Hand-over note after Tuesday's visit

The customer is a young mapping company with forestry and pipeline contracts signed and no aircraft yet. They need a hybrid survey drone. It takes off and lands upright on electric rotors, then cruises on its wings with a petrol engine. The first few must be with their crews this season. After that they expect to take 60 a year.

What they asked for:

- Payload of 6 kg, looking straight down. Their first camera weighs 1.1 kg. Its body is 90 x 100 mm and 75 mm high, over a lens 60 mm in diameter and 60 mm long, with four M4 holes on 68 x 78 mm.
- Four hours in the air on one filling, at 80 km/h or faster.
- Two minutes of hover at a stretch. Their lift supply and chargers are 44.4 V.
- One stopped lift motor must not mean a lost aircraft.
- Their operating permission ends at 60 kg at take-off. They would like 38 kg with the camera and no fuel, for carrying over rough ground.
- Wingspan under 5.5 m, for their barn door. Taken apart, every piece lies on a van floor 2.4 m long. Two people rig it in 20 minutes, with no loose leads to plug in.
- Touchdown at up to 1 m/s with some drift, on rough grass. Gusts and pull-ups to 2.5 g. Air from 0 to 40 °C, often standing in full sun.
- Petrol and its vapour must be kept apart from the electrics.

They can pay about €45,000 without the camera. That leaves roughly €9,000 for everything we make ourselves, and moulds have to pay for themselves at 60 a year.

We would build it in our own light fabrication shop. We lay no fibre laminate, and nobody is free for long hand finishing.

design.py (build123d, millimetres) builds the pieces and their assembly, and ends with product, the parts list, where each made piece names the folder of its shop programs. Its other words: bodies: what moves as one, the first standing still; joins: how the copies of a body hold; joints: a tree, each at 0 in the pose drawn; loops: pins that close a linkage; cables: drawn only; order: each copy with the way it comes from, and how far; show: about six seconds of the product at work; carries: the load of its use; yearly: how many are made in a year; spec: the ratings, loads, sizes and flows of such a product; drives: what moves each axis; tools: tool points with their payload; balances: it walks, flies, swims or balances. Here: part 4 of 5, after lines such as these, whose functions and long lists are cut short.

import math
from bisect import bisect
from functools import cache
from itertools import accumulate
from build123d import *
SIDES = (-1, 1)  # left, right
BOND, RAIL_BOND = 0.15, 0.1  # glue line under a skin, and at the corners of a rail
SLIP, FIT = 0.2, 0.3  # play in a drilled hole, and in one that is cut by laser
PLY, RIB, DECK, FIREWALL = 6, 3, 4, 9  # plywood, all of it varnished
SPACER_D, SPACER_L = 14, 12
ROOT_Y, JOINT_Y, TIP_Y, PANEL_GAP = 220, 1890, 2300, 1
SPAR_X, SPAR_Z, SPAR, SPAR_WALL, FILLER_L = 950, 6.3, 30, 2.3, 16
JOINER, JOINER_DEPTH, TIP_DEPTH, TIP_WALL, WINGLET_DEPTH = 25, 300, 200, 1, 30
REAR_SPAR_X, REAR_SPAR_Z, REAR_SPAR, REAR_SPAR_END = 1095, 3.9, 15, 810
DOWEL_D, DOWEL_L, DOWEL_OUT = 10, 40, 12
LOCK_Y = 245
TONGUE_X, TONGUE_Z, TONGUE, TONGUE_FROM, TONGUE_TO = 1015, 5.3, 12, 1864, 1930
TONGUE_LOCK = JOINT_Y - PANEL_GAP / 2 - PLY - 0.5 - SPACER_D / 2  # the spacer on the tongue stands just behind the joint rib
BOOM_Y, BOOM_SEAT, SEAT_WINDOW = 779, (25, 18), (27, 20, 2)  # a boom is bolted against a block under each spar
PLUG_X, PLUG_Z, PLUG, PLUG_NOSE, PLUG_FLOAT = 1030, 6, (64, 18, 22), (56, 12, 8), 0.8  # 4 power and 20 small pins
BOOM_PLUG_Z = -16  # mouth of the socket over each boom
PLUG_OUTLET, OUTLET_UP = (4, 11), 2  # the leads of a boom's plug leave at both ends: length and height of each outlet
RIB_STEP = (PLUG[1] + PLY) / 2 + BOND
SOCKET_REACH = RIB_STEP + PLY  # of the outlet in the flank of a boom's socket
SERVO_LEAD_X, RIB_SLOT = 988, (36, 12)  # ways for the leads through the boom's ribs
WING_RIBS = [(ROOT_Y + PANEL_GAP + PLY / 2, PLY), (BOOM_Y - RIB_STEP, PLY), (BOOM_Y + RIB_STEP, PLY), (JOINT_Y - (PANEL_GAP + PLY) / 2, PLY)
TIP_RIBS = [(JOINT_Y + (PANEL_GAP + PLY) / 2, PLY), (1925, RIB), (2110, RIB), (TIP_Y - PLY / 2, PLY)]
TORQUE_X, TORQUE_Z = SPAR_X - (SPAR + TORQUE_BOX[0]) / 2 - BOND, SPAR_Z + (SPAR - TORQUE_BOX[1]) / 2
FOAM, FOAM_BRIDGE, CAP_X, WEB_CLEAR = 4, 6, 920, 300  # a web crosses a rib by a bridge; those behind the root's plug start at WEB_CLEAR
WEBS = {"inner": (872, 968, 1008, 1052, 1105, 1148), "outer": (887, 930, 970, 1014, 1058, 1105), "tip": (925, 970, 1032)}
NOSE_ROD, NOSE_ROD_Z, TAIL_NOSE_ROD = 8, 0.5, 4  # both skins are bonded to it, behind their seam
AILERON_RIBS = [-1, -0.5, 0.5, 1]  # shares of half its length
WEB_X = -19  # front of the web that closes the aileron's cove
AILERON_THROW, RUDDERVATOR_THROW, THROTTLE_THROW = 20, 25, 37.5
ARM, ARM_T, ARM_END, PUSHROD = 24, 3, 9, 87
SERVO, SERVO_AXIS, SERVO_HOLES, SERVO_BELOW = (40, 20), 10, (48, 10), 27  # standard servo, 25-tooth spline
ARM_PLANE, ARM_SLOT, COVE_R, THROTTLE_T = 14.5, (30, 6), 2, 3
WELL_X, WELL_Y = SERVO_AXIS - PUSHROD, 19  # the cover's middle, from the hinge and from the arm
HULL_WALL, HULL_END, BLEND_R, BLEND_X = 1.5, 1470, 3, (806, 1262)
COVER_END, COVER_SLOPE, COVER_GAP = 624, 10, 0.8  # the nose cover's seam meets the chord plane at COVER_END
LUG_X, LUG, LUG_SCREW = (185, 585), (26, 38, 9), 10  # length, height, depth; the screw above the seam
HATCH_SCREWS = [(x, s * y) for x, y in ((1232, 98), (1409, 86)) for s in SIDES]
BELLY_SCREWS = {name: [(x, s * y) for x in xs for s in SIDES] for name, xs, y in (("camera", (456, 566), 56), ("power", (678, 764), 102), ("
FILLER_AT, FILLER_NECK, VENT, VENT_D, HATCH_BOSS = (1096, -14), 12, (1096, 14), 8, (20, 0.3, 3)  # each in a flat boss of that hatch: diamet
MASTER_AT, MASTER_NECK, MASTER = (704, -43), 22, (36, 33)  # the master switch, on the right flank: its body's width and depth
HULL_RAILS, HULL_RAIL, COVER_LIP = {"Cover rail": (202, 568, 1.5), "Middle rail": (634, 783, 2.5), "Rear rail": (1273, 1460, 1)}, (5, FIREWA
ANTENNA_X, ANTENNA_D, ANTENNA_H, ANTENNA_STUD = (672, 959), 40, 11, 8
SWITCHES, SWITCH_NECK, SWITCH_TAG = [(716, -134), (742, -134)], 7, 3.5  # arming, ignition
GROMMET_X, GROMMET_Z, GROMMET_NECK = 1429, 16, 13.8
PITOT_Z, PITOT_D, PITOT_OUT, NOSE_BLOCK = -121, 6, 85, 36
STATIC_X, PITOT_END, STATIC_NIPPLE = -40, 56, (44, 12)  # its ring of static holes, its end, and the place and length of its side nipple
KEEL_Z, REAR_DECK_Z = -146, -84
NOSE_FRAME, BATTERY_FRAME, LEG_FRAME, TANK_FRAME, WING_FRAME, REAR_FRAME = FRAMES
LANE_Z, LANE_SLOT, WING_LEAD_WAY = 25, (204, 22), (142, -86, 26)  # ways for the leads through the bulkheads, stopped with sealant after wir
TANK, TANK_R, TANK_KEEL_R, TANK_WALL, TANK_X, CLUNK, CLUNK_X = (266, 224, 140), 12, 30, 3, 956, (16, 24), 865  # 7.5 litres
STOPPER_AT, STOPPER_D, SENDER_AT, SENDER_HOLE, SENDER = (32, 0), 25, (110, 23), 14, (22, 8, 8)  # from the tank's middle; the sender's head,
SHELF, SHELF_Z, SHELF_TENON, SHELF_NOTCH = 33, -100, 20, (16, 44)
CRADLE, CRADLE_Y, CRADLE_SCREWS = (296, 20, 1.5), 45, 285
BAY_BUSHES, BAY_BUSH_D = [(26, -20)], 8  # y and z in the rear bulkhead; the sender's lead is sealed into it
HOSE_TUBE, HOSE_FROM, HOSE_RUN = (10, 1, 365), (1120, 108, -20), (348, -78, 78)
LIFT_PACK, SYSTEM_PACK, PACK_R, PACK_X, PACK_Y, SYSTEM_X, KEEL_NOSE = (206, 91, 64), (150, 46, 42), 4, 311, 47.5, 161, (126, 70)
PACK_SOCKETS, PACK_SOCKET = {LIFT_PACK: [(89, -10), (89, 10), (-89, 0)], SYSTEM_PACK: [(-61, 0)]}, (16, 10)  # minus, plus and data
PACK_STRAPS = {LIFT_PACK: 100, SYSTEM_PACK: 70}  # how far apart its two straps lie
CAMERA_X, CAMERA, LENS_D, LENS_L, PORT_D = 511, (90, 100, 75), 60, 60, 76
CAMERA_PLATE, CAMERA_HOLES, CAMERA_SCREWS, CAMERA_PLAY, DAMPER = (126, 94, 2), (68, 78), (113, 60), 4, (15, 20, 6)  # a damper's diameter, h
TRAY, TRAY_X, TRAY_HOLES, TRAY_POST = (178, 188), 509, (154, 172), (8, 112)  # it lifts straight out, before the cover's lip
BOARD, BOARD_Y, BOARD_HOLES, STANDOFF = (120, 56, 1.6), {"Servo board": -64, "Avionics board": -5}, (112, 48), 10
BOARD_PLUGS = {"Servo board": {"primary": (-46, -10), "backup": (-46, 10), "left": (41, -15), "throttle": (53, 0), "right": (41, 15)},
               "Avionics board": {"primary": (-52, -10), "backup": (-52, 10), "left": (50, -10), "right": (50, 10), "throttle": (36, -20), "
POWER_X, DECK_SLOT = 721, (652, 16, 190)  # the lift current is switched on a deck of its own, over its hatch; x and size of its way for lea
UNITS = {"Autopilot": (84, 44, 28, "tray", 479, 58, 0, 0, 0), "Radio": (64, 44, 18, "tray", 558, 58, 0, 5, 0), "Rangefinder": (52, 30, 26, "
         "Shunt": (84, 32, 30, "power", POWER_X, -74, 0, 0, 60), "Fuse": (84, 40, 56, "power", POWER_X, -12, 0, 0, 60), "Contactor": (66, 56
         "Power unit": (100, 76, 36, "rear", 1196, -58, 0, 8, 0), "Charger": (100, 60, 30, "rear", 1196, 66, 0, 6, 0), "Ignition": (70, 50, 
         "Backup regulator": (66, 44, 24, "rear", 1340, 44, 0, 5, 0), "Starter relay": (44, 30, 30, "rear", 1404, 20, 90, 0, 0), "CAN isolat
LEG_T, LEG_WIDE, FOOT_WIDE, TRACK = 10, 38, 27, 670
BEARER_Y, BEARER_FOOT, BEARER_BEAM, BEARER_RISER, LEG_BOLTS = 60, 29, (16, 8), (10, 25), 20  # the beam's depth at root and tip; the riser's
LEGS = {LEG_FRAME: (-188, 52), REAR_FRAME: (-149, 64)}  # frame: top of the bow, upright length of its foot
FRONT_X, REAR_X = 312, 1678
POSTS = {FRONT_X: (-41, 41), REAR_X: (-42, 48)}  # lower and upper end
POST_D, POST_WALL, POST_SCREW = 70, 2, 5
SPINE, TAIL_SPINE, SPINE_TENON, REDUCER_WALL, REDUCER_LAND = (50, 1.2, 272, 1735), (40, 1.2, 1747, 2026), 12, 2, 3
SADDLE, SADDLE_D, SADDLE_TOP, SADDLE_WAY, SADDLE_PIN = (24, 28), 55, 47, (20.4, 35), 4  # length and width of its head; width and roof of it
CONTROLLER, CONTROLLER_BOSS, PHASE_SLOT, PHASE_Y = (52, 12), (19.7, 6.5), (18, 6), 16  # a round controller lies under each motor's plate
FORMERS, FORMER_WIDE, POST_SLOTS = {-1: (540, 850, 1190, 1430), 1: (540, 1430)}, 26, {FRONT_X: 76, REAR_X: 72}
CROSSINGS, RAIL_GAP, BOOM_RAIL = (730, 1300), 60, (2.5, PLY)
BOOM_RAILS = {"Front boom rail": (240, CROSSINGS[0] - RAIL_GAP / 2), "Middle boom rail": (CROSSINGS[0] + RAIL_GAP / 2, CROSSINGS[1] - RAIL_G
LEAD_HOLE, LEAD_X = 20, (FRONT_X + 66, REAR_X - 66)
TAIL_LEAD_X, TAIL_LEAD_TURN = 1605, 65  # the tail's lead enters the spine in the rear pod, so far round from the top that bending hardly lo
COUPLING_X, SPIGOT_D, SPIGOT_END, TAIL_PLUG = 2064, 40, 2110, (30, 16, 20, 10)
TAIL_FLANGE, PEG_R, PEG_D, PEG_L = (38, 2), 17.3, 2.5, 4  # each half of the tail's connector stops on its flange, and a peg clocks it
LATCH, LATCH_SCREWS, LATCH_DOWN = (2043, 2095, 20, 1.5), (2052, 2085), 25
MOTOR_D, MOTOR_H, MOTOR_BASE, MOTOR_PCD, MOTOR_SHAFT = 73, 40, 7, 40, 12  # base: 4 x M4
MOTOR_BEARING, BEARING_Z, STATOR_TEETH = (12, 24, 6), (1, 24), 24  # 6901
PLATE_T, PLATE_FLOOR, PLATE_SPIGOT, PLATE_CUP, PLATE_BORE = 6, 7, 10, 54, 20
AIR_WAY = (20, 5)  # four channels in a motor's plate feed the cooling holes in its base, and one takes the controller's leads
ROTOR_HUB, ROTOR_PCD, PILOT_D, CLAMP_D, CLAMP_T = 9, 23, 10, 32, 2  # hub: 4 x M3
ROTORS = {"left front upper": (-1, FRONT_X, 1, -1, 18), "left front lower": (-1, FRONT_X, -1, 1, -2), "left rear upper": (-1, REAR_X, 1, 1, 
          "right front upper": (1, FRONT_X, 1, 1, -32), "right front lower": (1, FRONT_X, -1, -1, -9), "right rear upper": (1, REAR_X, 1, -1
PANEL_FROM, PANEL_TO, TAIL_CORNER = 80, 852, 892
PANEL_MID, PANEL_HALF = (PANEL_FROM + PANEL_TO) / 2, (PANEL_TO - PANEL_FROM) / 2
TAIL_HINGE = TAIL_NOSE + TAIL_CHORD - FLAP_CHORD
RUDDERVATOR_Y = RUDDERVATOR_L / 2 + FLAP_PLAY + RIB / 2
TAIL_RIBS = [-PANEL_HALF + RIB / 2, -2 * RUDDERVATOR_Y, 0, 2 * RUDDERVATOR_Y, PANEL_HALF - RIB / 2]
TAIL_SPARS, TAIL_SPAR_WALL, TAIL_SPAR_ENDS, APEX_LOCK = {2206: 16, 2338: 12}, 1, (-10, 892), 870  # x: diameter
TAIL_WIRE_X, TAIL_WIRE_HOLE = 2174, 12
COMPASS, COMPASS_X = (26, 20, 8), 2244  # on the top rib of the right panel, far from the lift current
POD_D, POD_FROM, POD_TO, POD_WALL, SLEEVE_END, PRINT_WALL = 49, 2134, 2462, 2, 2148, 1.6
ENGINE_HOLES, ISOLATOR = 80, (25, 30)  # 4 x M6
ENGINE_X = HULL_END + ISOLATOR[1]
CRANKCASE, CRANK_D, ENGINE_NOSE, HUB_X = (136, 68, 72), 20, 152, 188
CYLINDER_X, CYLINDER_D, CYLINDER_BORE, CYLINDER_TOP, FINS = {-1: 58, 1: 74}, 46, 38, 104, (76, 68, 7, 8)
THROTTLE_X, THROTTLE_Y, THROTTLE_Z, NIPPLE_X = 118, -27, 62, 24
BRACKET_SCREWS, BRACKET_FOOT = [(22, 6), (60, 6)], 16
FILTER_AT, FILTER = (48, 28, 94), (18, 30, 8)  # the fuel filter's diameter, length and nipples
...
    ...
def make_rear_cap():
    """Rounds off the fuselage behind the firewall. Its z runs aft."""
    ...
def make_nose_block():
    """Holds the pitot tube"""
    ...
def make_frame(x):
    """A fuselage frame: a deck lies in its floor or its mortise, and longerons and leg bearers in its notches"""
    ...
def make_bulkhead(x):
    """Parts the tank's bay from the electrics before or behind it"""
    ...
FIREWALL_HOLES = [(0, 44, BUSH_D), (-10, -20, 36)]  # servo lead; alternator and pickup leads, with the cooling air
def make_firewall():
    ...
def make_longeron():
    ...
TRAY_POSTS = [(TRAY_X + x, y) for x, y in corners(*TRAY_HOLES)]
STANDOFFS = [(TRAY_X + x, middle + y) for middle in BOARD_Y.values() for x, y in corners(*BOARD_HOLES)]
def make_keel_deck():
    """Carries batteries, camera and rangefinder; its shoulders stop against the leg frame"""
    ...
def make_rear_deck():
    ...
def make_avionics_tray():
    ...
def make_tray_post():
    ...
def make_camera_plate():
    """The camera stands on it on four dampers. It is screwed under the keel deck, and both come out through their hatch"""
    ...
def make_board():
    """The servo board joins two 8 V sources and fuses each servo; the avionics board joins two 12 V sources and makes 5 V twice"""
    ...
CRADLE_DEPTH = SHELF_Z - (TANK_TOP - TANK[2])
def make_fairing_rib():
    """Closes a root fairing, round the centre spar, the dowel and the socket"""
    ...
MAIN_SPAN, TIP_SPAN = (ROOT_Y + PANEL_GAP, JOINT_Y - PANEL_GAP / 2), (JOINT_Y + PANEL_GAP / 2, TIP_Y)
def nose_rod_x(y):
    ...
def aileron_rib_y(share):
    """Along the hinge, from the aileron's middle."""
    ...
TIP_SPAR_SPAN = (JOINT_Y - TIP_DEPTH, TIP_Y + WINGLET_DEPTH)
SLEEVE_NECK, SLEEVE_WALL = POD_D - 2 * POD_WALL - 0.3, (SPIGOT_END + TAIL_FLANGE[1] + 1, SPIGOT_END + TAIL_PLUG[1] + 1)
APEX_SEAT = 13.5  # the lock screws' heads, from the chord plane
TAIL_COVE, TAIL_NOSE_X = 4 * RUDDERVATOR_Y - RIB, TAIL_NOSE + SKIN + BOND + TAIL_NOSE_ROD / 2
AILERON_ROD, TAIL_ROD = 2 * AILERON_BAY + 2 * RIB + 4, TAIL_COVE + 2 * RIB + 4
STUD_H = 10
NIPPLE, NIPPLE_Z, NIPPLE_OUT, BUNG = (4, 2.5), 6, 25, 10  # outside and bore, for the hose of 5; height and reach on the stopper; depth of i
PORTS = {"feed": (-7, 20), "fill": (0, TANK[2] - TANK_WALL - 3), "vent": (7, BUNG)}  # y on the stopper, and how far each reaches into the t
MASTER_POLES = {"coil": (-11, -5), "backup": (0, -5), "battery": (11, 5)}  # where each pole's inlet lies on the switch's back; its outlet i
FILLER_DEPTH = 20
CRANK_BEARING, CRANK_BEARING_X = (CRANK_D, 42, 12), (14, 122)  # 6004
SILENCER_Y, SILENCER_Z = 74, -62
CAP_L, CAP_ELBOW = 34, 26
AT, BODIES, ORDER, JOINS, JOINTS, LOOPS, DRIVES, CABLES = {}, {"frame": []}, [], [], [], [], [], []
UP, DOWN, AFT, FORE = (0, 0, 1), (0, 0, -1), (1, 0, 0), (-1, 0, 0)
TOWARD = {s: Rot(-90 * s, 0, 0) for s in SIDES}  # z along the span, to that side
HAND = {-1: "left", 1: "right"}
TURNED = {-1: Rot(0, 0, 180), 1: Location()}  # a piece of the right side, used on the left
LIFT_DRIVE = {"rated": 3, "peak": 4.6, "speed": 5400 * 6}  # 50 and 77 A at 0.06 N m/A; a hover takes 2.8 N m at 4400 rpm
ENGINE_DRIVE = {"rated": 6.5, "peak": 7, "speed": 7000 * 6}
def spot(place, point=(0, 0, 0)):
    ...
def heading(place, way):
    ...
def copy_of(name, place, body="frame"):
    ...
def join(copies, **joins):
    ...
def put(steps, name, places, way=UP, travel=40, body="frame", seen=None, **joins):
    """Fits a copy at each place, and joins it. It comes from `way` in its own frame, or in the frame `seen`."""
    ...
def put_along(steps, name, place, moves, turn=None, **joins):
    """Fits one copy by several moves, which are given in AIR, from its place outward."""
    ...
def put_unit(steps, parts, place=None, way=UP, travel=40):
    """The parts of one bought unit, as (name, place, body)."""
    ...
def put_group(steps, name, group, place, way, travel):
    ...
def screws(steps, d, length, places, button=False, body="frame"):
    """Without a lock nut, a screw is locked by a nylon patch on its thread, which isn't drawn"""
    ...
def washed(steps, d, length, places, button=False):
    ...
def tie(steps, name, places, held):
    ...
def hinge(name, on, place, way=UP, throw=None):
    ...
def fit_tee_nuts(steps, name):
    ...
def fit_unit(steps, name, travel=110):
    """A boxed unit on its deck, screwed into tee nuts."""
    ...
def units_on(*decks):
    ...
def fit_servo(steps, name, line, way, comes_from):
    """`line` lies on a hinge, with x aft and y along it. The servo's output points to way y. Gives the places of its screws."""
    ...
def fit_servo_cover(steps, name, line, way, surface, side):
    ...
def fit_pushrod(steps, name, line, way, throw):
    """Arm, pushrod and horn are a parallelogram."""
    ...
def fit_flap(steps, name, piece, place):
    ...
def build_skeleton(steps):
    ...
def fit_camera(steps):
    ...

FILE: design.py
def fit_avionics(steps):
    """The tray goes in under the nose cover, once the shells are bonded."""
    group = []
    put(group, "Avionics tray", AIR * Pos(0, 0, TRAY_Z))
    for name in units_on("tray"):
        fit_tee_nuts(group, name)
        fit_unit(group, name)
    standoffs = [AIR * Pos(x, y, TRAY_Z + DECK) for x, y in STANDOFFS]
    put(group, "Standoff", standoffs)
    screws(group, 3, 8, [place * Pos(0, 0, -DECK) * FLIP for place in standoffs])
    for name, y in BOARD_Y.items():
        put(group, name, AIR * Pos(TRAY_X, y, BOARD_Z))
    screws(group, 3, 6, [place * Pos(0, 0, STANDOFF + BOARD[2]) for place in standoffs])
    put_group(steps, "avionics", group, AIR, UP, 140)
    screws(steps, 4, 10, [AIR * Pos(x, y, TRAY_Z + DECK) for x, y in TRAY_POSTS])


LEDGE_NAMES = ["Left front ledge", "Right front ledge", "Left rear ledge", "Right rear ledge"]
BELLY_LEDGES = {f"{HAND[s].title()} {words} ledge": (name, s, end) for words, name, end in (("camera", "camera", 0), ("power", "power", 0), ("front tank", "tank", -1), ("rear tank", "tank", 1)) for s in SIDES}


def build_shells(steps, frames, firewall, ribs):
    group = []
    belly = put(group, "Belly shell", AIR, glue=[*frames.values(), *firewall, *ribs])
    for name, part in BELLY_LEDGES.items():
        ledge = put(group, name, AIR, UP, 170, glue=belly)
        put(group, "Insert M3", [AIR * on_belly(*at) * Pos(0, 0, -LUG_FACE) for at in ledge_screws(*part)], UP, 12, press=ledge)
    put(group, "Master switch", AIR * under_flank(*MASTER_AT), DOWN, 25)
    put(group, "Master switch nut", AIR * under_flank(*MASTER_AT) * Pos(0, 0, 0.05), UP, 20)
    put_group(steps, "belly", group, AIR, DOWN, 280)
    rails = {name: put(steps, name, [AIR * (COVER if x1 < COVER_END else Location()) * Pos(0, 0, -drop) * over for over in (Location(), FLIP)], UP, 60, seen=AIR, glue=belly)
             for name, (x0, x1, drop) in HULL_RAILS.items()}
    holder = put(steps, "Nose block", AIR, UP, 60, glue=belly)
    put(steps, "Pitot tube", AIR * Pos(0, 0, PITOT_Z) * ACROSS, UP, PITOT_OUT + NOSE_BLOCK + 5, glue=holder)
    for x, name in zip(LUG_X, ("front", "rear")):
        for s in SIDES:
            lug = put(steps, f"{HAND[s].title()} {name} lug", AIR, (0, -s, 0), 25, glue=belly)
            put(steps, "Insert M3", AIR * lug_screw(x, s) * Pos(0, 0, -LUG_FACE), UP, 10, press=lug)
    group = []
    back = put(group, "Back shell", AIR, glue=[*belly, *(frames[x] for x in (LEG_FRAME, TANK_FRAME, WING_FRAME)), *firewall, *ribs, *rails["Middle rail"], *rails["Rear rail"]])
    for s in SIDES:
        put(group, f"{HAND[s].title()} cover lip", AIR, DOWN, 60, glue=back)
    for name, at in zip(LEDGE_NAMES, HATCH_SCREWS):
        ledge = put(group, name, AIR, DOWN, 90, glue=back)
        put(group, "Insert M3", AIR * on_back(*at) * Pos(0, 0, -LUG_FACE), UP, 12, press=ledge)
    for x, name in zip(ANTENNA_X, ("Front antenna", "Rear antenna")):
        put(group, name, AIR * on_back(x, 0) * Pos(0, 0, 0.1), UP, 15, glue=back)
    switches = [AIR * on_back(*at) * Pos(0, 0, 0.15) for at in SWITCHES]
    put(group, "Push switch", switches, DOWN, 15)
    put(group, "Switch nut", switches, UP, 12)
    put(group, "Grommet", [AIR * on_flank(GROMMET_X, s, GROMMET_Z) for s in SIDES], UP, 10, glue=back)
    put_group(steps, "back", group, AIR, UP, 110)
    put(steps, "Rear cap", AIR * Pos(HULL_END + BOND, 0, 0) * ACROSS, UP, 45, glue=firewall)
    for x, name in zip(LEGS, ("Front leg bow", "Rear leg bow")):
        put(steps, name, AIR * Pos(leg_x(x), 0, LEGS[x][0] - LEG_T / 2), DOWN, 30)
        screws(steps, 5, 20, [AIR * Pos(leg_x(x) + u, v, LEGS[x][0] - LEG_T) * FLIP for u, v in corners(LEG_BOLTS, 2 * BEARER_Y)])


def fit_tank(steps):
    group, floor = [], TANK_TOP - TANK[2] + TANK_WALL
    tank = put(group, "Fuel tank", AIR * Pos(TANK_X, 0, TANK_Z))
    upend = {"at": spot(AIR, (CLUNK_X, 0, floor)), "axis": heading(AIR, (0, -1, 0)), "angle": 90}
    put_along(group, "Clunk", CLUNK_AT, [(TANK_X + STOPPER_AT[0] - CLUNK_X + CLUNK[0] / 2, 0, 0), (0, 0, TANK[2] + 5)], upend)
    put(group, "Tank stopper", STOPPER, UP, TANK[2], press=tank)
    grommet = put(group, "Sender grommet", SENDER_PLACE, UP, 20, press=tank)
    put(group, "Level sender", SENDER_PLACE, UP, TANK[2], press=grommet)
    put_group(steps, "tank", group, AIR, DOWN, 200)
    put(steps, "Tank cradle", [AIR * Pos(TANK_X, s * CRADLE_Y, SHELF_Z - CRADLE_DEPTH) for s in SIDES], DOWN, 90)
    screws(steps, 4, 10, [AIR * Pos(TANK_X + x, y, SHELF_Z - CRADLE[2]) * FLIP for x, y in corners(CRADLE_SCREWS, 2 * CRADLE_Y)], True)


def fill_belly(steps):
    """What is serviced goes in through the belly's openings, once the shells are bonded."""
    for name in units_on("power"):
        fit_unit(steps, name, 190)
    fit_camera(steps)
    fit_tank(steps)
    for name, places in BELLY_SCREWS.items():
        if name == "tank":
            group = []
            hatch = put(group, "Tank hatch", AIR * LAID[name].inverse())
            put(group, "Filler valve", FILLER, UP, FILLER_DEPTH + 5)
            put(group, "Filler nut", FILLER * Pos(0, 0, -HATCH_BOSS[1] - HATCH_BOSS[2]) * FLIP, UP, FILLER_DEPTH)
            put(group, "Vent bush", VENT_PLACE, UP, 6, glue=hatch)
            put_group(steps, "tank hatch with its fittings", group, AIR, DOWN, 60)
        else:
            put(steps, f"{name.title()} hatch", AIR, DOWN, 60)
        screws(steps, 3, 8, [AIR * on_belly(*at) for at in places], True)


def build_engine(steps):
    group, crank = [], ENGINE * ACROSS * Rot(0, 0, 90)
    parts = [("Engine", ENGINE), ("Crankshaft", crank, "pusher"), *(("Crank bearing", crank * Pos(0, 0, x)) for x in CRANK_BEARING_X), ("Alternator stator", crank),
             ("Alternator rotor", crank, "pusher"), ("Carburettor", ENGINE * Pos(THROTTLE_X, 0, THROTTLE_Z)), ("Throttle", THROTTLE * Plane((0, 0, 0), DOWN, (0, 1, 0)).location, "throttle")]
    parts.append(("Fuel filter", ENGINE * Pos(FILTER_AT)))
    for s, x in CYLINDER_X.items():
        parts += [("Cylinder", ENGINE * Pos(x, 0, 0) * TOWARD[s]), ("Silencer", ENGINE * Pos(x, s * SILENCER_Y, 0)), ("Plug cap", ENGINE * Pos(x, s * CYLINDER_TOP, 0) * TOWARD[s])]
    DRIVES.append({"joint": "pusher", "by": put_unit(group, parts)[:2], **ENGINE_DRIVE})
    put(group, "Throttle bracket", ENGINE)
    screws(group, 4, 8, [ENGINE * Pos(x, y, CRANKCASE[2] / 2 + THROTTLE_T) for x, y in BRACKET_SCREWS])
    screws(group, 3, 6, fit_servo(group, "throttle", THROTTLE, 1, (0, 1, 0)))
    fit_pushrod(group, "throttle", THROTTLE, 1, THROTTLE_THROW)
    put_group(steps, "engine", group, ENGINE, AFT, 40)
    screws(steps, 6, 16, [ENGINE * Pos(6, y, z) * ACROSS for y, z in corners(ENGINE_HOLES, ENGINE_HOLES)])
    face = crank * Pos(0, 0, HUB_X + PUSHER_HUB)
    put(steps, "Pusher", face * Pos(0, 0, -PUSHER_HUB / 2) * FLIP, DOWN, 35, "pusher")
    put(steps, "Crush plate", face, UP, 15, "pusher")
    screws(steps, 5, 35, [face * Pos(x, y, CRUSH_T) for x, y in circle_of(PUSHER_PCD, 6, 30)], body="pusher")
    hinge("pusher", "frame", face, DOWN)


WING_RIB_NAMES = ["Root rib", "Inner boom rib", "Outer boom rib", "Joint rib"]
TIP_RIB_NAMES = ["Tip joint rib", "Tongue rib", "Tip rib", "Winglet rib"]
AILERON_RIB_NAMES = ["Inner hinge rib", "Inner cove rib", "Outer cove rib", "Outer hinge rib"]
WEB_NAMES = {(bay, x): f"{bay.title()} web {k}" for bay, xs in WEBS.items() for k, x in enumerate(xs, 1)}


def fit_webs(steps, s, bays, skin):
    return [put(steps, name, WING[s] * Pos(x, 0, 0) * TURNED[s] * ACROSS, UP, 60, seen=WING[s], glue=skin)[0] for (bay, x), name in WEB_NAMES.items() if bay in bays]


def fit_nose_rod(steps, name, s, span, ribs):
    a, b = (Vector(nose_rod_x(y), s * y, NOSE_ROD_Z) for y in span)
    return put(steps, name, WING[s] * Plane((a + b) / 2, z_dir=b - a).location, FORE, 20, seen=WING[s], glue=ribs)


def build_wing(steps, s):
    group, wing, out, inward, name = [], WING[s], (0, s, 0), (0, -s, 0), f"{HAND[s]} aileron"
    line = wing * AILERON[s]
    spar = put(group, "Wing spar", wing * Pos(SPAR_X, 0, SPAR_Z) * TURNED[s])
    put(group, "Spar filler", wing * Pos(SPAR_X, s * BOOM_Y, SPAR_Z), inward, BOOM_Y - ROOT_Y + FILLER_L, glue=spar)
    box = put(group, "Torque box", wing * Pos(TORQUE_X, 0, TORQUE_Z) * TURNED[s], FORE, 20, seen=wing, glue=spar)

    def rib(k, way):
        """The two beside the boom are bonded to spar and torque box; the others slide."""
        y = WING_RIBS[k][0]
        return put(group, WING_RIB_NAMES[k], wing * Pos(0, s * y, 0) * ALONG, way, 15 + abs(y - MAIN_SPAN[way == out]), seen=wing, glue=(spar + box) * (abs(y - BOOM_Y) < 2 * RIB_STEP))

    ribs = rib(2, inward)
    socket = put(group, "Boom socket", wing * Pos(PLUG_X, s * BOOM_Y, BOOM_PLUG_Z) * TURNED[s] * FLIP)
    ribs += rib(1, inward)
    join(socket, glue=ribs)
    rear = put(group, "Rear spar", wing * Pos(REAR_SPAR_X, 0, REAR_SPAR_Z) * TURNED[s], inward, 60, seen=wing, glue=ribs)
    root = rib(0, inward)
    put(group, "Wing dowel", wing * Pos(REAR_SPAR_X, s * (MAIN_SPAN[0] - DOWEL_OUT), REAR_SPAR_Z) * TOWARD[s], DOWN, glue=root)
    put(group, "Power plug", wing * Pos(PLUG_X, s * MAIN_SPAN[0], PLUG_Z) * TOWARD[-s], glue=root)
    for (x, z), under in zip(SEATS, (spar, rear)):
        put(group, "Boom seat", wing * Pos(x, s * BOOM_Y, z), DOWN, 20, glue=under)
    skew = [put(group, rib_name, line * Pos(0, s * aileron_rib_y(share), 0) * ALONG, out, 410 - aileron_rib_y(share), seen=wing)[0] for share, rib_name in zip(AILERON_RIBS, AILERON_RIB_NAMES)]
    put(group, "Cove web", line * Pos(WEB_X, 0, 0) * ACROSS, UP, 100, glue=skew)
    fit_flap(group, name, "Aileron", line * Rot(0, AILERON_DROOP, 0))
    put(group, "Aileron rod", line * TOWARD[s], UP, AILERON_ROD + 10, glue=skew[:1])
    under, frame = [], [*root, *ribs, *skew, *rib(3, out)]
    frame += fit_nose_rod(group, "Wing nose rod", s, MAIN_SPAN, frame)
    cap = wing * Pos(CAP_X, 0, 0) * TURNED[s] * ACROSS
    lower = put(under, f"{HAND[s].title()} lower wing skin", wing, glue=frame)
    put(under, "Lower web cap", cap, UP, 30, seen=wing, glue=lower)
    well = put(under, f"{HAND[s].title()} wing servo well", line, glue=lower)
    put_group(group, f"{HAND[s]} wing's underside", under, wing, DOWN, 60)
    webs = fit_webs(group, s, ("inner", "outer"), lower) + put(group, "Upper web cap", cap, UP, 20, seen=wing)
    put(group, f"{HAND[s].title()} upper wing skin", wing, UP, 60, glue=[*frame, *webs, *well, *lower])
    fit_servo_cover(group, name, line, s, "wing", s)
    fit_pushrod(group, name, line, s, AILERON_THROW)
    put_group(steps, f"{HAND[s]} wing", group, wing, out, JOINER_DEPTH + 20)
    screws(steps, 5, 20, wing * Pos(SPAR_X, s * LOCK_Y, SPAR_Z + SPAR / 2))


def build_tip(steps, s):
    group, wing = [], WING[s]
    spar = put(group, "Tip spar", wing * Pos(SPAR_X, 0, SPAR_Z) * TURNED[s])
    ribs = [put(group, name, wing * Pos(0, s * y, 0) * ALONG, (0, s, 0), TIP_SPAR_SPAN[1] - y + 15, seen=wing, glue=spar * (y < TONGUE_TO))[0] for (y, thick), name in zip(TIP_RIBS, TIP_RIB_NAMES)]
    put(group, "Tip tongue", wing * Pos(TONGUE_X, 0, TONGUE_Z) * TURNED[s], (0, -1, 0), 50, glue=ribs[:2])
    frame = ribs + fit_nose_rod(group, "Tip nose rod", s, TIP_SPAN, ribs)
    lower = put(group, f"{HAND[s].title()} lower tip skin", wing, DOWN, 50, glue=frame)
    webs = fit_webs(group, s, ("tip",), lower)
    put(group, f"{HAND[s].title()} upper tip skin", wing, UP, 50, glue=[*frame, *webs, *lower])
    put(group, f"{HAND[s].title()} winglet", wing, (0, s, 0), WINGLET_DEPTH + 10, glue=ribs[-1:])
    put_group(steps, f"{HAND[s]} tip", group, wing, (0, s, 0), TIP_DEPTH + 20)
    seat = wing * Pos(TONGUE_X, s * TONGUE_LOCK, TONGUE_Z + TONGUE / 2)
    put(steps, "Spacer", seat, UP, 20)
    screws(steps, 6, 20, seat * Pos(0, 0, SPACER_L))


def fit_lift_motor(steps, name):
    s, x, level, hand, angle = ROTORS[name]
    over, body, group = Location() if level > 0 else FLIP, name + " rotor", []
    seat = BOOMS[s] * Pos(x, 0, POSTS[x][level > 0]) * over * Pos(0, 0, PLATE_T)
    bell = seat * Rot(0, 0, level * (angle + 90))
    parts = [("Motor stator", seat), ("Motor bell", bell, body), ("Motor base", seat), *(("Motor bearing", seat * Pos(0, 0, z)) for z in BEARING_Z)]
    DRIVES.append({"joint": body, "by": put_unit(group, parts)[:2], **LIFT_DRIVE})
    put(group, "Motor plate", seat, DOWN, 15)
    put(group, "Motor controller", seat * Pos(0, 0, -PLATE_FLOOR), DOWN, 20)
    screws(group, 4, 25, [seat * Pos(u, v, -PLATE_FLOOR - CONTROLLER[1]) * FLIP for u, v in circle_of(MOTOR_PCD, 4, 45)])
    put_group(steps, name + " motor", group, seat, UP, 30)
    screws(steps, 4, 8, [seat * Pos(0, a * POST_D / 2, -PLATE_T - POST_SCREW) * TOWARD[a] for a in SIDES], True)
    top = bell * Pos(0, 0, MOTOR_H + ROTOR_HUB)
    put(steps, "Anticlockwise rotor" if hand > 0 else "Clockwise rotor", top * Pos(0, 0, -ROTOR_HUB / 2) * over, (0, 0, level), 20, body)
    put(steps, "Rotor clamp", top, UP, 15, body)
    screws(steps, 3, 16, [top * Pos(u, v, CLAMP_T) for u, v in circle_of(ROTOR_PCD, 4, 45)], body=body)
    hinge(body, "frame", top, (0, 0, level * hand))


def coupling(s):
    """z runs aft along a boom's axis, and x points to the latch."""
    return Pos(0, s * AXIS_Y, AXIS_Z) * ACROSS * Rot(0, 0, 90 - s * (90 + LATCH_DOWN))


def build_boom(steps, s):
    group, axis, wing = [], BOOMS[s], WING[s]
    spine = put(group, "Boom spine", PYLON[s])
    saddles = [put(group, "Boom saddle", place, way, 720, seen=axis, glue=spine) for place, way in zip(SADDLES[s], (FORE, AFT))]
    for x, name, way in ((FRONT_X, "Front post", FORE), (REAR_X, "Rear post", AFT)):
        put(group, name, axis * Pos(x, 0, 0), way, 110, weld=spine)
    reducer = put(group, "Spine reducer", axis * ACROSS, UP, 20, weld=spine)
    tail = put(group, "Tail spine", axis, AFT, 20, weld=reducer)
    spigot = put(group, "Boom spigot", coupling(s), weld=tail)
    for place, saddle in zip(SADDLES[s], saddles):
        put(group, "Saddle pin", place * TOWARD[1], UP, SADDLE_D + 5, press=saddle)
    put(group, "Tail socket", coupling(s) * Pos(0, 0, SPIGOT_END + TAIL_FLANGE[1]), glue=spigot)
    put(group, "Cable bush", PYLON[s] * TAIL_LEAD_AT, UP, 8, glue=spine)
    holder = put(group, "Plug holder", PYLON[s], UP, 50, glue=spine)
    put(group, "Boom plug", BOOM_PLUG[s] * TURNED[s], glue=holder)
    under, over = [], []
    lower = put(under, "Lower boom skin", axis, glue=spigot)
    put(under, "Boom former", [axis * Pos(x, 0, 0) * ACROSS for x in FORMERS[-1]], UP, 40, seen=axis, glue=lower)
    put_group(group, f"{HAND[s]} boom's underside", under, axis, DOWN, 90)
    rails = [rail for name in BOOM_RAILS for rail in put(group, name, [axis, axis * FLIP], UP, 60, seen=axis, glue=lower)]
    upper = put(over, f"{HAND[s].title()} upper boom skin", axis, glue=[*spigot, *rails, *lower])
    put(over, "Upper boom former", [axis * Pos(x, 0, 0) * ACROSS for x in FORMERS[1]], DOWN, 40, seen=axis, glue=upper)
    put_group(group, f"{HAND[s]} boom's top", over, axis, UP, 100)
    for face, skin in zip(SIDES, (lower, upper)):
        put(group, "Motor lead bush", [axis * on_boom(x, face) for x in LEAD_X], (0, 0, face), 8, seen=axis, glue=skin)
    for name in (name for name in ROTORS if ROTORS[name][0] == s):
        fit_lift_motor(group, name)
    put_group(steps, f"{HAND[s]} boom", group, wing, DOWN, 60)
    top = wing * Pos(SPAR_X, s * BOOM_Y, SPAR_Z + SPAR / 2)
    put(steps, "Spacer", top, UP, 20)
    screws(steps, 6, 65, top * Pos(0, 0, SPACER_L))
    washed(steps, 6, 40, [wing * Pos(REAR_SPAR_X, s * BOOM_Y, REAR_SPAR_Z + REAR_SPAR / 2)])


RUDDERVATORS = {(s, a): f"{HAND[s]} {'lower' if a == s else 'upper'} ruddervator" for s in SIDES for a in SIDES}


def build_tail_panel(s):
    group, panel, up = [], PANEL[s], (0, -s, 0)
    lines = {RUDDERVATORS[s, a]: panel * Pos(TAIL_HINGE, a * RUDDERVATOR_Y, 0) for a in (s, -s)}
    front = POD[s] * Plane((min(TAIL_SPARS), 0, 0), (0, 0, s), (0, 1, 0)).location
    spars = put(group, "Front tail spar", front)
    spars.append(copy_of("Rear tail spar", POD[s] * Pos(max(TAIL_SPARS), 0, 0) * TOWARD[1]))
    group[0]["put"] = spars
    put(group, "Spar plug", front * Pos(0, 0, APEX_LOCK), UP, 50, glue=spars[:1])
    ribs = [put(group, "Tail rib", panel * Pos(0, -s * y, 0) * ALONG, up, PANEL_HALF - y + 60, seen=panel, glue=spars * (y == TAIL_RIBS[0]))[0] for y in TAIL_RIBS]
    frame = ribs + put(group, "Tail nose rod", panel * Pos(TAIL_NOSE_X, 0, 0) * TOWARD[1], FORE, 20, seen=panel, glue=ribs)
    if s > 0:
        put(group, "Compass", panel * Pos(COMPASS_X, RIB - PANEL_HALF, 0) * TOWARD[1], UP, 40, seen=panel, glue=ribs[-1:])
    for k, (name, line) in enumerate(lines.items(), 1):
        frame += put(group, "Tail web", line * Pos(WEB_X, 0, 0) * ACROSS, UP, 100, glue=ribs[k:k + 2])
        fit_flap(group, name, "Ruddervator", line)
    put(group, "Tail rod", panel * Pos(TAIL_HINGE, 0, 0) * TOWARD[-s], UP, TAIL_ROD + 40, glue=ribs[2:3])
    under = []
    lower = put(under, f"{HAND[s].title()} lower tail skin", panel, glue=frame)
    wells = put(under, "Tail servo well", [line * Pos(0, (s + 1) * WELL_Y, 0) for line in lines.values()], glue=lower)
    put_group(group, f"{HAND[s]} tail panel's underside", under, panel, DOWN, 45)
    put(group, "Upper tail skin", panel, UP, 45, glue=[*frame, *wells, *lower])
    for name, line in lines.items():
        fit_servo_cover(group, name, line, -s, "tail", s)
        fit_pushrod(group, name, line, -s, RUDDERVATOR_THROW)
    pod = put(group, "Tail pod", POD[s], (0, -1, 0), 100, glue=[*spars, ribs[0]])
    front = []
    sleeve = put(front, "Tail sleeve", coupling(s), glue=pod)
    put(front, "Tail plug", coupling(s) * Pos(0, 0, SLEEVE_WALL[0]) * FLIP, DOWN, 50, glue=sleeve)
    put_group(group, f"{HAND[s]} tail sleeve", front, coupling(s), DOWN, 25)
    return group


def build_tail(steps):
    group = []
    put(group, "Tail apex", APEX)
    for s in SIDES:
        put_group(group, f"{HAND[s]} tail panel", build_tail_panel(s), POD[s], (0, -1, 0), 60)
        screws(group, 3, 16, on_panel(s, APEX_LOCK) * Pos(min(TAIL_SPARS), 0, -APEX_SEAT) * FLIP)
    put_group(steps, "tail", group, Location(), AFT, 70)
    for s in SIDES:
        put(steps, "Tail latch", coupling(s), (1, 0, 0), 15)
        screws(steps, 4, 10, [coupling(s) * Pos(POD_D / 2 + LATCH[3], 0, z) * Rot(0, 90, 0) for z in LATCH_SCREWS], True)


def close_up(steps):
    for size, place in PACKS:
        name = "Lift battery" if size == LIFT_PACK else "System battery"
        pack = put(steps, name, AIR * place * Pos(0, 0, KEEL_TOP), UP, 150)
        tie(steps, name + " strap", [AIR * place * Pos(a * PACK_STRAPS[size] / 2, 0, 0) for a in SIDES], pack)
    put(steps, "Nose cover", AIR * COVER, UP, 150)
    screws(steps, 3, 8, [AIR * lug_screw(x, s) for x in LUG_X for s in SIDES], True)
    put(steps, "Rear hatch", AIR)
    screws(steps, 3, 8, [AIR * on_back(*at) for at in HATCH_SCREWS], True)


def build():
    frames, firewall, ribs = build_skeleton(ORDER)
    build_shells(ORDER, frames, firewall, ribs)
    fit_avionics(ORDER)
    fill_belly(ORDER)
    build_engine(ORDER)
    for s in SIDES:
        build_wing(ORDER, s)
        build_tip(ORDER, s)
        build_boom(ORDER, s)
    build_tail(ORDER)
    close_up(ORDER)


THROTTLE = ENGINE * Pos(THROTTLE_X, THROTTLE_Y, THROTTLE_Z) * FLIP
STOPPER, SENDER_PLACE = (AIR * Pos(TANK_X + x, y, TANK_TOP) for x, y in (STOPPER_AT, SENDER_AT))
FILLER, VENT_PLACE = (AIR * on_belly(*at) * Pos(0, 0, HATCH_BOSS[1]) for at in (FILLER_AT, VENT))

CLUNK_AT = AIR * Pos(CLUNK_X, 0, TANK_TOP - TANK[2] + TANK_WALL + CLUNK[0] / 2) * ACROSS  # it lies on the floor
BOARD_Z = TRAY_Z + DECK + STANDOFF
build()


# ================================================================ Leads and hoses
# Their plugs and ring lugs, the ties that hold them to frames and ribs, the hoses' clips and the slack behind each cover are left off

RED, BLACK, GREY, FUEL, AIR_HOSE = "red rubber", "black rubber", "grey rubber", "#4a3c38 rubber", "white rubber"  # silicone leads, FKM fuel hose
MAIN_LEAD, WING_LEAD, MOTOR_LEAD = 12, 9, 4.5  # single cores of 35, 16 and 3.3 mm2: a hover of two minutes warms them by about 35, 45 and 80 K
SERVO_LEAD, SERVO_FEED, TAP_LEAD = 4, 6, 3.5  # three cores of 0.5 mm2; two of 2.5 mm2, or to a wing six of 0.5 mm2; one of 2.5 mm2
PINS = {"aileron": -24, "minus": -11, "plus": -1.5, "signals": 9, "servos": 20}  # where the leads leave a wing's plug, from its middle


def via(place, *points):
    return [(place * Pos(point)).position for point in points]


def lead(d, finish, points):
    """Straight runs, with a round bend at each corner."""
    runs = [b - a for a, b in zip(points, points[1:])]
    turns = [0, *(tan(u.get_angle(v) / 2) for u, v in zip(runs, runs[1:])), 0]
    stations = [(points[0], runs[0])]
    for k in range(1, len(runs)):
        back = turns[k] * min(5 * d, *(0.98 * runs[i].length / (turns[i] + turns[i + 1]) for i in (k - 1, k)))
        stations += [(points[k] - runs[k - 1].normalized() * back, runs[k - 1]), (points[k] + runs[k].normalized() * back, runs[k])]
    stations.append((points[-1], runs[-1]))
    CABLES.append({"d": d, "finish": finish, "through": [["frame", [round(v, 2) for v in point], [round(v, 4) for v in way.normalized()]] for point, way in stations]})


def above(point, z):
    return *point[:2], z


def unit_top(name, x=0, y=0):
    """A socket on a unit, from its middle."""
    return tuple(spot(unit_place(name), (x, y, UNITS[name][2])))


def unit_front(name, z):
    """A terminal in a unit's front end, so far from its deck."""
    return tuple(spot(unit_place(name), (-UNITS[name][0] / 2, 0, z)))


def stud(name, end, x=0, y=0, z=STUD_H - 3):
    """Where a lug sits on a unit's front (-1) or rear (1) stud."""
    return tuple(spot(unit_place(name), (end * UNITS[name][8] / 2 + x, -y, UNITS[name][2] + z)))


def board_plug(board, name):
    x, y = BOARD_PLUGS[board][name]
    return TRAY_X + x, BOARD_Y[board] + y, BOARD_Z + BOARD[2] + 6


def run(d, finish, *points):
    lead(d, finish, via(AIR, *points))


def bridge(d, finish, start, end, z, *between):
    """Up from one terminal, across at a height, and down onto another."""
    run(d, finish, start, above(start, z), *between, above(end, z), end)


def lane(y, x0, x1, z=LANE_Z):
    return (x0, y, z), (x1, y, z)


def pack_sockets(size, place):
    return [tuple(spot(place, (x, y, KEEL_TOP + size[2] + PACK_SOCKET[1]))) for x, y in PACK_SOCKETS[size]]


def wire_lift_supply():
    """Plus and minus run side by side, so that their fields cancel."""
    left, right = (pack_sockets(*pack) for pack in PACKS[:2])
    fuse, shunt, (way_y, way_z, _) = stud("Fuse", -1, -3, -3), stud("Shunt", 1, -3, -3), WING_LEAD_WAY
    bridge(MAIN_LEAD, RED, left[1], right[0], -30)
    run(MAIN_LEAD, RED, right[1], above(right[1], -8), (right[1][0], -101, -8), (475, -101, -8), (560, -101, fuse[2]), (625, -101, fuse[2]), fuse)
    run(MAIN_LEAD, BLACK, left[0], (left[0][0], -64, -40), (425, -113, -36), (600, -113, shunt[2]), (700, -113, shunt[2]), shunt)
    run(MAIN_LEAD, RED, stud("Fuse", 1, -1, 4), stud("Contactor", 1, 1, -4))
    plus, minus = stud("Contactor", -1, z=STUD_H), stud("Shunt", -1, z=STUD_H)
    starts = {(-1, "plus"): [plus, above(plus, -104)], (1, "plus"): [stud("Contactor", -1, 0, 4)], (-1, "minus"): [minus, above(minus, way_z)], (1, "minus"): [minus, (minus[0], -58, -92)]}
    for (s, pole), start in starts.items():
        y, x = s * (way_y + (WING_LEAD + FIT) / 2 * (1 if pole == "minus" else -1)), PLUG_X + PINS[pole]
        run(WING_LEAD, RED if pole == "plus" else BLACK, *start, (start[-1][0], y, way_z), (900, y, way_z), (x - 30, y, -62), (x, y, PLUG_Z), (x, s * (ROOT_Y - PLUG[2]), PLUG_Z))


def master_pole(name):
    """The way into a pole of the master switch, through the longeron, and the way out of its top."""
    (x, y), (width, depth), place = MASTER_POLES[name], MASTER, under_flank(*MASTER_AT)
    return [tuple(spot(place, (x, y, -depth - z))) for z in (38, 0)], tuple(spot(place, (x, -width / 2, -depth / 2)))


def wire_taps():
    """The fuse's holder has three fused taps before the contactor. Their returns go to the shunt's load side, so that it counts them too."""
    x = DECK_SLOT[0]
    for k, (name, socket, lanes) in enumerate((("Backup regulator", -22, (40, 45)), ("Charger", -40, (60, 65)))):
        for start, y, z, finish in zip((unit_front("Fuse", 22 + 8 * k), stud("Shunt", -1, -4, 4 * k - 2, 3 + 3.5 * k)), lanes, (7 + 8 * k, 11 + 8 * k), (RED, BLACK)):
            end, turn = unit_top(name, socket, y - UNITS[name][5]), (x - 5 * k, *start[1:])
            points = [start, turn, above(turn, z), (700 + 30 * k, y, z)]
            if (k, finish) == (0, RED):  # through the master switch
                inlet, outlet = master_pole("backup")
                run(TAP_LEAD, RED, start, (x + 2, *start[1:]), (x + 2, 84, start[2]), *inlet)
                points = [outlet, above(outlet, 3), (outlet[0], 60, 3), (740, y, 3)]
            run(TAP_LEAD, finish, *points, (770, y, LANE_Z), above(end, LANE_Z), end)
    # The master switch and the arming switch lie in the feed to the contactor's coil
    tap, coil = unit_front("Fuse", 14), [unit_front("Contactor", z) for z in (8, 30)]
    (first, second), back, (inlet, outlet) = switch_tags(0), stud("Shunt", -1, -3, 3, 1.5), master_pole("coil")
    run(2, RED, tap, (664, *tap[1:]), (664, 98, tap[2]), *inlet)
    run(2, RED, outlet, above(outlet, 1), (outlet[0], -90, 1), *first[::-1])
    run(2, RED, *second, (712, -90, 6), (x + 5, coil[0][1], 5), (x + 5, *coil[0][1:]), coil[0])
    run(2, BLACK, coil[1], (668, *coil[1][1:]), (668, back[1] + 8, back[2] - 4), back)


def switch_tags(k):
    """Each tag of a switch, and a point below it."""
    return [[tuple(spot(on_back(*SWITCHES[k]), (a * SWITCH_TAG, 0, -z))) for z in (19, 32)] for a in SIDES]


def wire_fuselage():
    pilot, power, charger, backup = (lambda x, y, name=name: unit_top(name, x, y) for name in ("Autopilot", "Power unit", "Charger", "Backup regulator"))
    servos, avionics = (lambda name, board=board: board_plug(board, name) for board in BOARD_Y)
    for s in SIDES:  # signals and servo supply of each wing, boom and tail half
        for d, start, z, y, pin in ((5, avionics(HAND[s]), 8, 93, "signals"), (SERVO_FEED, servos(HAND[s]), 16, 85, "servos")):
            x = PLUG_X + PINS[pin]
            run(d, GREY, start, above(start, z), (640, s * y, z), *lane(s * y, 740, x), (x, s * 165, PLUG_Z), (x, s * (ROOT_Y - PLUG[2]), PLUG_Z))
    for start, y in ((servos("throttle"), -2), (avionics("throttle"), 2)):
        run(3, GREY, start, above(start, LANE_Z), *lane(y - 16, 680, 1380), *lane(y, 1440, 1490, 44), (ENGINE_X + THROTTLE_X - PUSHROD - SERVO_AXIS, 4 + y, THROTTLE_Z - 5))
    bridge(SERVO_FEED, GREY, servos("primary"), power(-40, -10), LANE_Z)
    bridge(SERVO_FEED, GREY, servos("backup"), backup(0, -14), LANE_Z + 14, (590, 30, LANE_Z + 14), *lane(30, 622, 1272))
    bridge(4, GREY, avionics("primary"), power(-40, 10), LANE_Z, *lane(-48, 660, 1135))
    bridge(4, GREY, avionics("backup"), backup(20, -14), LANE_Z, *lane(22, 615, 1320))
    bridge(5, GREY, avionics("autopilot"), pilot(32, -14), 18)
    bridge(3, GREY, avionics("rail 1"), unit_top("Radio", -20, -12), 4)
    bridge(3, GREY, pilot(38, 12), unit_top("Radio", -14, 8), 14)
    for start, y, z in ((avionics("rail 2"), -14, 4), (pilot(38, 2), 14, 15)):  # down behind the tray
        end, x = unit_top("Rangefinder", y), TRAY_X + TRAY[0] / 2 + 6
        run(4, GREY, start, above(start, z), (x, y + 16, z), (x, y, -60), above(end, -96), end)
    bridge(4, GREY, pilot(-24, -16), power(-25, 24), LANE_Z + 6, *lane(-34, 610, 1135, LANE_Z + 6))  # starter, ignition cut-off, engine speed and currents
    bridge(3, GREY, power(35, 24), charger(35, -18), -28)  # it passes the autopilot's data on to the charger
    sense = unit_front("Shunt", 12)
    run(3, GREY, sense, (DECK_SLOT[0] + 5, *sense[1:]), (DECK_SLOT[0] + 5, sense[1], 20), (600, 50, 20), above(pilot(38, -6), 20), pilot(38, -6))
    for pack, y in zip(PACKS, (-12, 0)):  # cell voltages and temperatures, each pack on a channel of its own
        data, end = pack_sockets(*pack)[2], unit_top("CAN isolator", -4, y)
        run(3, GREY, data, above(data, -44), (380, end[1], 10), above(end, 10), end)
    bridge(3, GREY, unit_top("CAN isolator", 4, 14), pilot(-36, -12), 18)
    camera, end = (CAMERA_X + CAMERA[0] / 2, KEEL_Z + DAMPER[1] + 50), power(-25, 3)
    run(4, GREY, (camera[0], -40, camera[1]), (600, -40, camera[1]), (628, end[1], -34), (628, end[1], 16), (740, end[1], LANE_Z), above(end, LANE_Z), end)
    run(3, GREY, pilot(-32, -2), above(pilot(-32, -2), 14), (416, 56, 14), (416, 36, -40), (428, 30, camera[1]), (CAMERA_X - CAMERA[0] / 2, 30, camera[1]))
    for x, y in zip(ANTENNA_X, (4, 10)):
        foot = spot(on_back(x, 0), (0, 0, -8))
        run(3, BLACK, foot, above(foot, LANE_Z + 6), (620, y + 6, LANE_Z + 6), above(pilot(24, y - 4), LANE_Z + 6), pilot(24, y - 4))
    pack, = pack_sockets(*PACKS[2])
    inlet, outlet = master_pole("battery")
    run(6, RED, pack, above(pack, -60), (300, *inlet[0][1:]), *inlet)
    run(6, RED, outlet, above(outlet, 4), (725, 90, 4), (745, 75, 10), *lane(75, 775, 800), (825, 62, 10), (890, -64, 10), *lane(-77, 915, 1115), above(power(-25, -19), LANE_Z), power(-25, -19))
    bridge(5, RED, power(20, 24), charger(20, -18), -20)
    # The ignition switch lies in the feed to the module and to the starter relay's coil, and a black lead returns from them
    spark, (first, second) = [unit_top("Ignition", x, -16) for x in (-28, -18)], switch_tags(1)
    run(2, RED, *first, (760, -62, 16), *lane(-62, 900, 1135), above(power(-5, -4), LANE_Z), power(-5, -4))
    run(2, RED, *second, (766, -42, 16), *lane(-42, 900, 1290), above(spark[0], LANE_Z), spark[0])
    bridge(2, BLACK, spark[1], power(20, -8), -4)
    bridge(3, GREY, unit_top("Ignition", 28, -16), unit_top("Starter relay", -16, 0), -34)
    x, y = UNITS["Autopilot"][4] - UNITS["Autopilot"][0] / 2, UNITS["Autopilot"][5] + 16
    run(4, AIR_HOSE, (PITOT_END, 0, PITOT_Z), (80, 0, PITOT_Z), (170, 0, -40), (380, y, -10), (x, y, -10))  # total pressure
    side, length = STATIC_NIPPLE
    run(4, AIR_HOSE, (side, 0, PITOT_Z + length), (side, 0, -88), (170, -7, -36), (380, y - 8, -10), (x, y - 8, -10))  # static pressure
    sender, (y, z) = spot(AIR.inverse() * SENDER_PLACE, (SENDER[0] / 2, 0, 6)), BAY_BUSHES[0]
    run(3, GREY, sender, (1094, y, sender[2]), (1110, y, z), (1146, y, z), above(power(-44, 30), z), power(-44, 30))


def wire_engine():
    hub = FIREWALL_HOLES[-1]
    under = CRANKCASE[2] / 2 + 8
    end = unit_top("Power unit", 40, 0)
    inlet, outlet = (unit_top("Starter relay", x, y) for x, y in ((-2, -6), (14, 6)))  # the relay lies in all three phases
    lead(7, BLACK, [*via(ENGINE, (ENGINE_NOSE - 2, -6, -34), (ENGINE_NOSE - 14, -6, -under), (-6, -6, -under), (-26, hub[0], hub[1] - 2)), *via(AIR, (1450, hub[0], hub[1] - 2), above(inlet, hub[1] - 2), inlet)])
    bridge(7, BLACK, outlet, end, -14, (1330, -8, -14))
    end = unit_top("Ignition", 24, 14)
    lead(3, BLACK, [*via(ENGINE, (0, hub[0], hub[1] + 8)), *via(AIR, (1440, hub[0], hub[1] + 8), above(end, hub[1] + 8), end)])
    for s, x in CYLINDER_X.items():
        grommet, start = on_flank(GROMMET_X, s, GROMMET_Z), unit_top("Ignition", 8 + 8 * s, -4 + 8 * s)
        cap = (ENGINE_X + x - CAP_ELBOW, s * (CYLINDER_TOP + CAP_L - 10), 0)
        lead(6, BLACK, [*via(AIR, start, above(start, 4)), *via(AIR * grommet, (0, 0, -40), (0, 0, 36)), *via(AIR, (cap[0] - 34, cap[1] + s * 10, 2), cap)])
    feed, fill, vent = (spot(AIR.inverse() * STOPPER, (NIPPLE_OUT, y, NIPPLE_Z)) for y, depth in PORTS.values())
    (y, depth), behind = PORTS["feed"], FILLER_AT[0] + 5
    lead(5, FUEL, [*via(STOPPER, (0, y, -depth), (0, y, -75)), *via(CLUNK_AT, (0, 0, CLUNK[1] + 50), (0, 0, CLUNK[1] + 8))])  # long enough for the floor's corners
    lead(5, FUEL, [*via(AIR, vent, (behind, *vent[1:]), (behind, VENT[1], -110)), *via(VENT_PLACE, (0, 0, -28), (0, 0, 12))])  # it drains clear of the belly
    lead(5, FUEL, [*via(AIR, fill, (behind, *fill[1:]), (behind, FILLER_AT[1], -90)), *via(FILLER, (0, 0, -FILLER_DEPTH - 20), (0, 0, -FILLER_DEPTH))])
    nipple, (first, last) = ENGINE_X + THROTTLE_X + NIPPLE_X, (spot(HOSE_WAY, (0, 0, along)) for along in (-20, HOSE_TUBE[2]))
    slack = [(1112, -24, feed[2]), (1114, -24, -80), above(first, -80), first]  # a loop behind the tank lets it come out
    inlet, outlet = ([spot(Pos(ENGINE_X, 0, 0) * Pos(FILTER_AT), (a * (FILTER[1] / 2 + FILTER[2] + more), 0, 0)) for more in (0, 9)] for a in SIDES)
    run(5, FUEL, feed, *slack, last, (LAST_HOSE[0] - 8, *last[1:]), (LAST_HOSE[0] + 6, LAST_HOSE[1] + 16, LAST_HOSE[2] + 40), *inlet[::-1])
    run(5, FUEL, *outlet, (1600, 4, 128), (1636, -10, 124), (nipple + 20, -6, 96), (nipple + 20, 0, THROTTLE_Z), (nipple, 0, THROTTLE_Z))


def wire_wing(s):
    start, end = s * (MAIN_SPAN[0] + PLUG[2]), s * (BOOM_Y - SOCKET_REACH)
    for pin, d, finish in (("minus", WING_LEAD, BLACK), ("plus", WING_LEAD, RED), ("signals", 7, GREY)):  # the last has the tail's servo supply too
        x = PLUG_X + PINS[pin]
        lead(d, finish, via(WING[s], (x, start, PLUG_Z), (x, s * 600, PLUG_Z), (x, s * 700, 0), (x, end, 0)))
    servo = via(WING[s] * AILERON[s], *((WELL_X, -s * (ARM_PLANE + SERVO_BELOW + y), 0) for y in (40, 0)))
    x = PLUG_X + PINS["aileron"]
    lead(SERVO_LEAD, GREY, [*via(WING[s], (x, start, PLUG_Z), (x, s * 256, PLUG_Z), (SERVO_LEAD_X, s * (WEB_CLEAR - 10), PLUG_Z), (SERVO_LEAD_X, s * 1360, PLUG_Z)), *servo])


# A controller's minus, plus and signal leads, all sleeved in black: diameter, (y, z) at the plug and in the saddle, and degrees from the middle one where they lie on the spine
FEEDS = [(MOTOR_LEAD, (6.7, 4.5), (7, 26.6), 8.5), (MOTOR_LEAD, (2.2, 4.5), (2.35, 27.3), -8.5), (2, (5.5, 9), (5.5, 31.5), 0)]
OVER_SPINE, FEED_TURN = 27.7, 45  # they run where the skin stands furthest from the spine


def round_spine(x0, x1, first, last, r=OVER_SPINE):
    """Points of a lead that winds from one angle to another, counted from the top."""
    count = math.ceil(abs(last - first) / 12)
    return [(x0 + (x1 - x0) * k / count, r * sin(angle), r * cos(angle)) for k in range(count + 1) for angle in [first + (last - first) * k / count]]


def wire_boom(s):
    axis = BOOMS[s]

    def outlet(way, y, z):
        return via(BOOM_PLUG[s], (way * (PLUG[0] / 2 + PLUG_OUTLET[0]), y, z - PLUG[2]))

    for way, saddle, crossing, post, hole in zip(SIDES, SADDLE_X, CROSSINGS, POSTS, LEAD_X):
        for a in SIDES:  # the lower motor and the upper one
            rim, skin = POSTS[post][a > 0], on_boom(hole, a).position.Z - a
            channel, end = rim + a * (PLATE_T - AIR_WAY[1] / 2), 90 * (a - 1)
            for d, pin, (y, z), turn in FEEDS:
                side, across = a * (FEED_TURN + turn), OVER_SPINE * sin(turn)
                points = round_spine(saddle + way * 70, saddle + way * 130, a * (FEED_TURN / 2 + turn), side)
                if a < 0:
                    points += round_spine(crossing - way * 35, crossing + way * 35, side, side - 90)
                points += round_spine(hole - way * 85, hole - way * 28, side + end / 2, end + a * turn)
                lead(d, BLACK, [*outlet(way, a * pin[0], pin[1]), *via(PYLON[s], (saddle - way * 14, a * y, z), (saddle + way * 20, a * y, z)),
                                *via(axis, *points, (hole - way * (abs(skin) - OVER_SPINE), across, a * OVER_SPINE), (hole + way * abs(channel - skin), across, channel),
                                     (post - way * math.sqrt(CONTROLLER_BOSS[0] ** 2 / 4 - across ** 2), across, channel))])
            for k in (-1, 0, 1):  # its three phases go straight through the plate
                lead(MOTOR_LEAD, BLACK, via(axis, *((post + k * PHASE_SLOT[1], a * PHASE_Y, rim + a * z) for z in (PLATE_T - PLATE_FLOOR, PLATE_T))))
    lead(5, GREY, [*outlet(1, 0, 9.5), *via(PYLON[s], (SADDLE_X[1] - 14, 0, 31.4), (SADDLE_X[1] + 40, 0, 31.4)),
                   *via(axis, *round_spine(CROSSINGS[1] - 40, CROSSINGS[1] + 30, 0, -FEED_TURN, 28), (TAIL_LEAD_X - 90, -28 * sin(FEED_TURN), 28 * cos(FEED_TURN))),
                   *via(PYLON[s] * TAIL_LEAD_AT, (-30, 0, 6), (-5, 0, 9), (14, 0, -SPINE[0] / 2)), *via(axis, (SPIGOT_END + TAIL_FLANGE[1] - TAIL_PLUG[1], 0, 0))])
    plug = SLEEVE_WALL[1] + TAIL_FLANGE[1]
    for a in SIDES:
        x, y, servo = TAIL_WIRE_X + 2.2 * a, PANEL_MID - a * RUDDERVATOR_Y - ARM_PLANE - SERVO_BELOW, TAIL_HINGE + WELL_X
        lead(SERVO_LEAD, GREY, via(POD[s], (plug, -2.2 * a, 0), (x, -2.2 * a, 0), (x, y - 100, 0), (2190, y - 70, 11), (2222, y - 50, 11), (servo, y - 25, 0), (servo, y, 0)))
    if s > 0:
        x = COMPASS_X - 9
        lead(3, GREY, via(POD[s], (plug, 0, 6), (plug + 25, 0, 6), (2190, 0, 14), (x, 0, 14), (x, 24, 0), (x, PANEL_TO - RIB - COMPASS[2], 0)))


def wire():
    wire_lift_supply()
    wire_taps()
    wire_fuselage()
    wire_engine()
    for s in SIDES:
        wire_wing(s)
        wire_boom(s)


wire()

if __name__ == "__main__":
    assembly = Compound(children=[
        *[place * make_belly_shell() for place in AT["Belly shell"]],  # Belly shell
        *[place * make_back_shell() for place in AT["Back shell"]],  # Back shell
        *[place * make_nose_cover() for place in AT["Nose cover"]],  # Nose cover
        *[place * make_rear_hatch() for place in AT["Rear hatch"]],  # Rear hatch
        *[place * make_belly_hatch("camera") for place in AT["Camera hatch"]],  # Camera hatch
        *[place * make_belly_hatch("power") for place in AT["Power hatch"]],  # Power hatch
        *[place * make_belly_hatch("tank") for place in AT["Tank hatch"]],  # Tank hatch
        *[place * make_rear_cap() for place in AT["Rear cap"]],  # Rear cap
        *[place * make_hatch_ledge(*HATCH_SCREWS[0]) for place in AT["Left front ledge"]],  # Left front ledge
        *[place * make_hatch_ledge(*HATCH_SCREWS[1]) for place in AT["Right front ledge"]],  # Right front ledge
        *[place * make_hatch_ledge(*HATCH_SCREWS[2]) for place in AT["Left rear ledge"]],  # Left rear ledge
        *[place * make_hatch_ledge(*HATCH_SCREWS[3]) for place in AT["Right rear ledge"]],  # Right rear ledge
        *[place * make_belly_ledge("camera", -1, 0) for place in AT["Left camera ledge"]],  # Left camera ledge
        *[place * make_belly_ledge("camera", 1, 0) for place in AT["Right camera ledge"]],  # Right camera ledge
        *[place * make_belly_ledge("power", -1, 0) for place in AT["Left power ledge"]],  # Left power ledge
        *[place * make_belly_ledge("power", 1, 0) for place in AT["Right power ledge"]],  # Right power ledge
        *[place * make_belly_ledge("tank", -1, -1) for place in AT["Left front tank ledge"]],  # Left front tank ledge
        *[place * make_belly_ledge("tank", 1, -1) for place in AT["Right front tank ledge"]],  # Right front tank ledge
        *[place * make_belly_ledge("tank", -1, 1) for place in AT["Left rear tank ledge"]],  # Left rear tank ledge
        *[place * make_belly_ledge("tank", 1, 1) for place in AT["Right rear tank ledge"]],  # Right rear tank ledge
        *[place * make_cover_lip(-1) for place in AT["Left cover lip"]],  # Left cover lip
        *[place * make_cover_lip(1) for place in AT["Right cover lip"]],  # Right cover lip
        *[place * make_rail("Cover rail") for place in AT["Cover rail"]],  # Cover rail
        *[place * make_rail("Middle rail") for place in AT["Middle rail"]],  # Middle rail
        *[place * make_rail("Rear rail") for place in AT["Rear rail"]],  # Rear rail
        *[place * make_nose_block() for place in AT["Nose block"]],  # Nose block
        *[place * make_cover_lug(LUG_X[0], -1) for place in AT["Left front lug"]],  # Left front lug
        *[place * make_cover_lug(LUG_X[0], 1) for place in AT["Right front lug"]],  # Right front lug
        *[place * make_cover_lug(LUG_X[1], -1) for place in AT["Left rear lug"]],  # Left rear lug
        *[place * make_cover_lug(LUG_X[1], 1) for place in AT["Right rear lug"]],  # Right rear lug
        *[place * make_frame(NOSE_FRAME) for place in AT["Nose frame"]],  # Nose frame
        *[place * make_frame(BATTERY_FRAME) for place in AT["Battery frame"]],  # Battery frame
        *[place * make_frame(LEG_FRAME) for place in AT["Leg frame"]],  # Leg frame
        *[place * make_bulkhead(TANK_FRAME) for place in AT["Tank frame"]],  # Tank frame
        *[place * make_bulkhead(WING_FRAME) for place in AT["Wing frame"]],  # Wing frame
        *[place * make_frame(REAR_FRAME) for place in AT["Rear frame"]],  # Rear frame
        *[place * make_firewall() for place in AT["Firewall"]],  # Firewall
        *[place * make_longeron() for place in AT["Longeron"]],  # Longeron
        *[place * make_keel_deck() for place in AT["Keel deck"]],  # Keel deck
        *[place * make_rear_deck() for place in AT["Rear deck"]],  # Rear deck
        *[place * make_avionics_tray() for place in AT["Avionics tray"]],  # Avionics tray
        *[place * make_fairing_rib() for place in AT["Fairing rib"]],  # Fairing rib
        *[place * make_tray_post() for place in AT["Tray post"]],  # Tray post
        *[place * make_camera_plate() for place in AT["Camera plate"]],  # Camera plate
        *[place * make_board() for place in AT["Servo board"]],  # Servo board
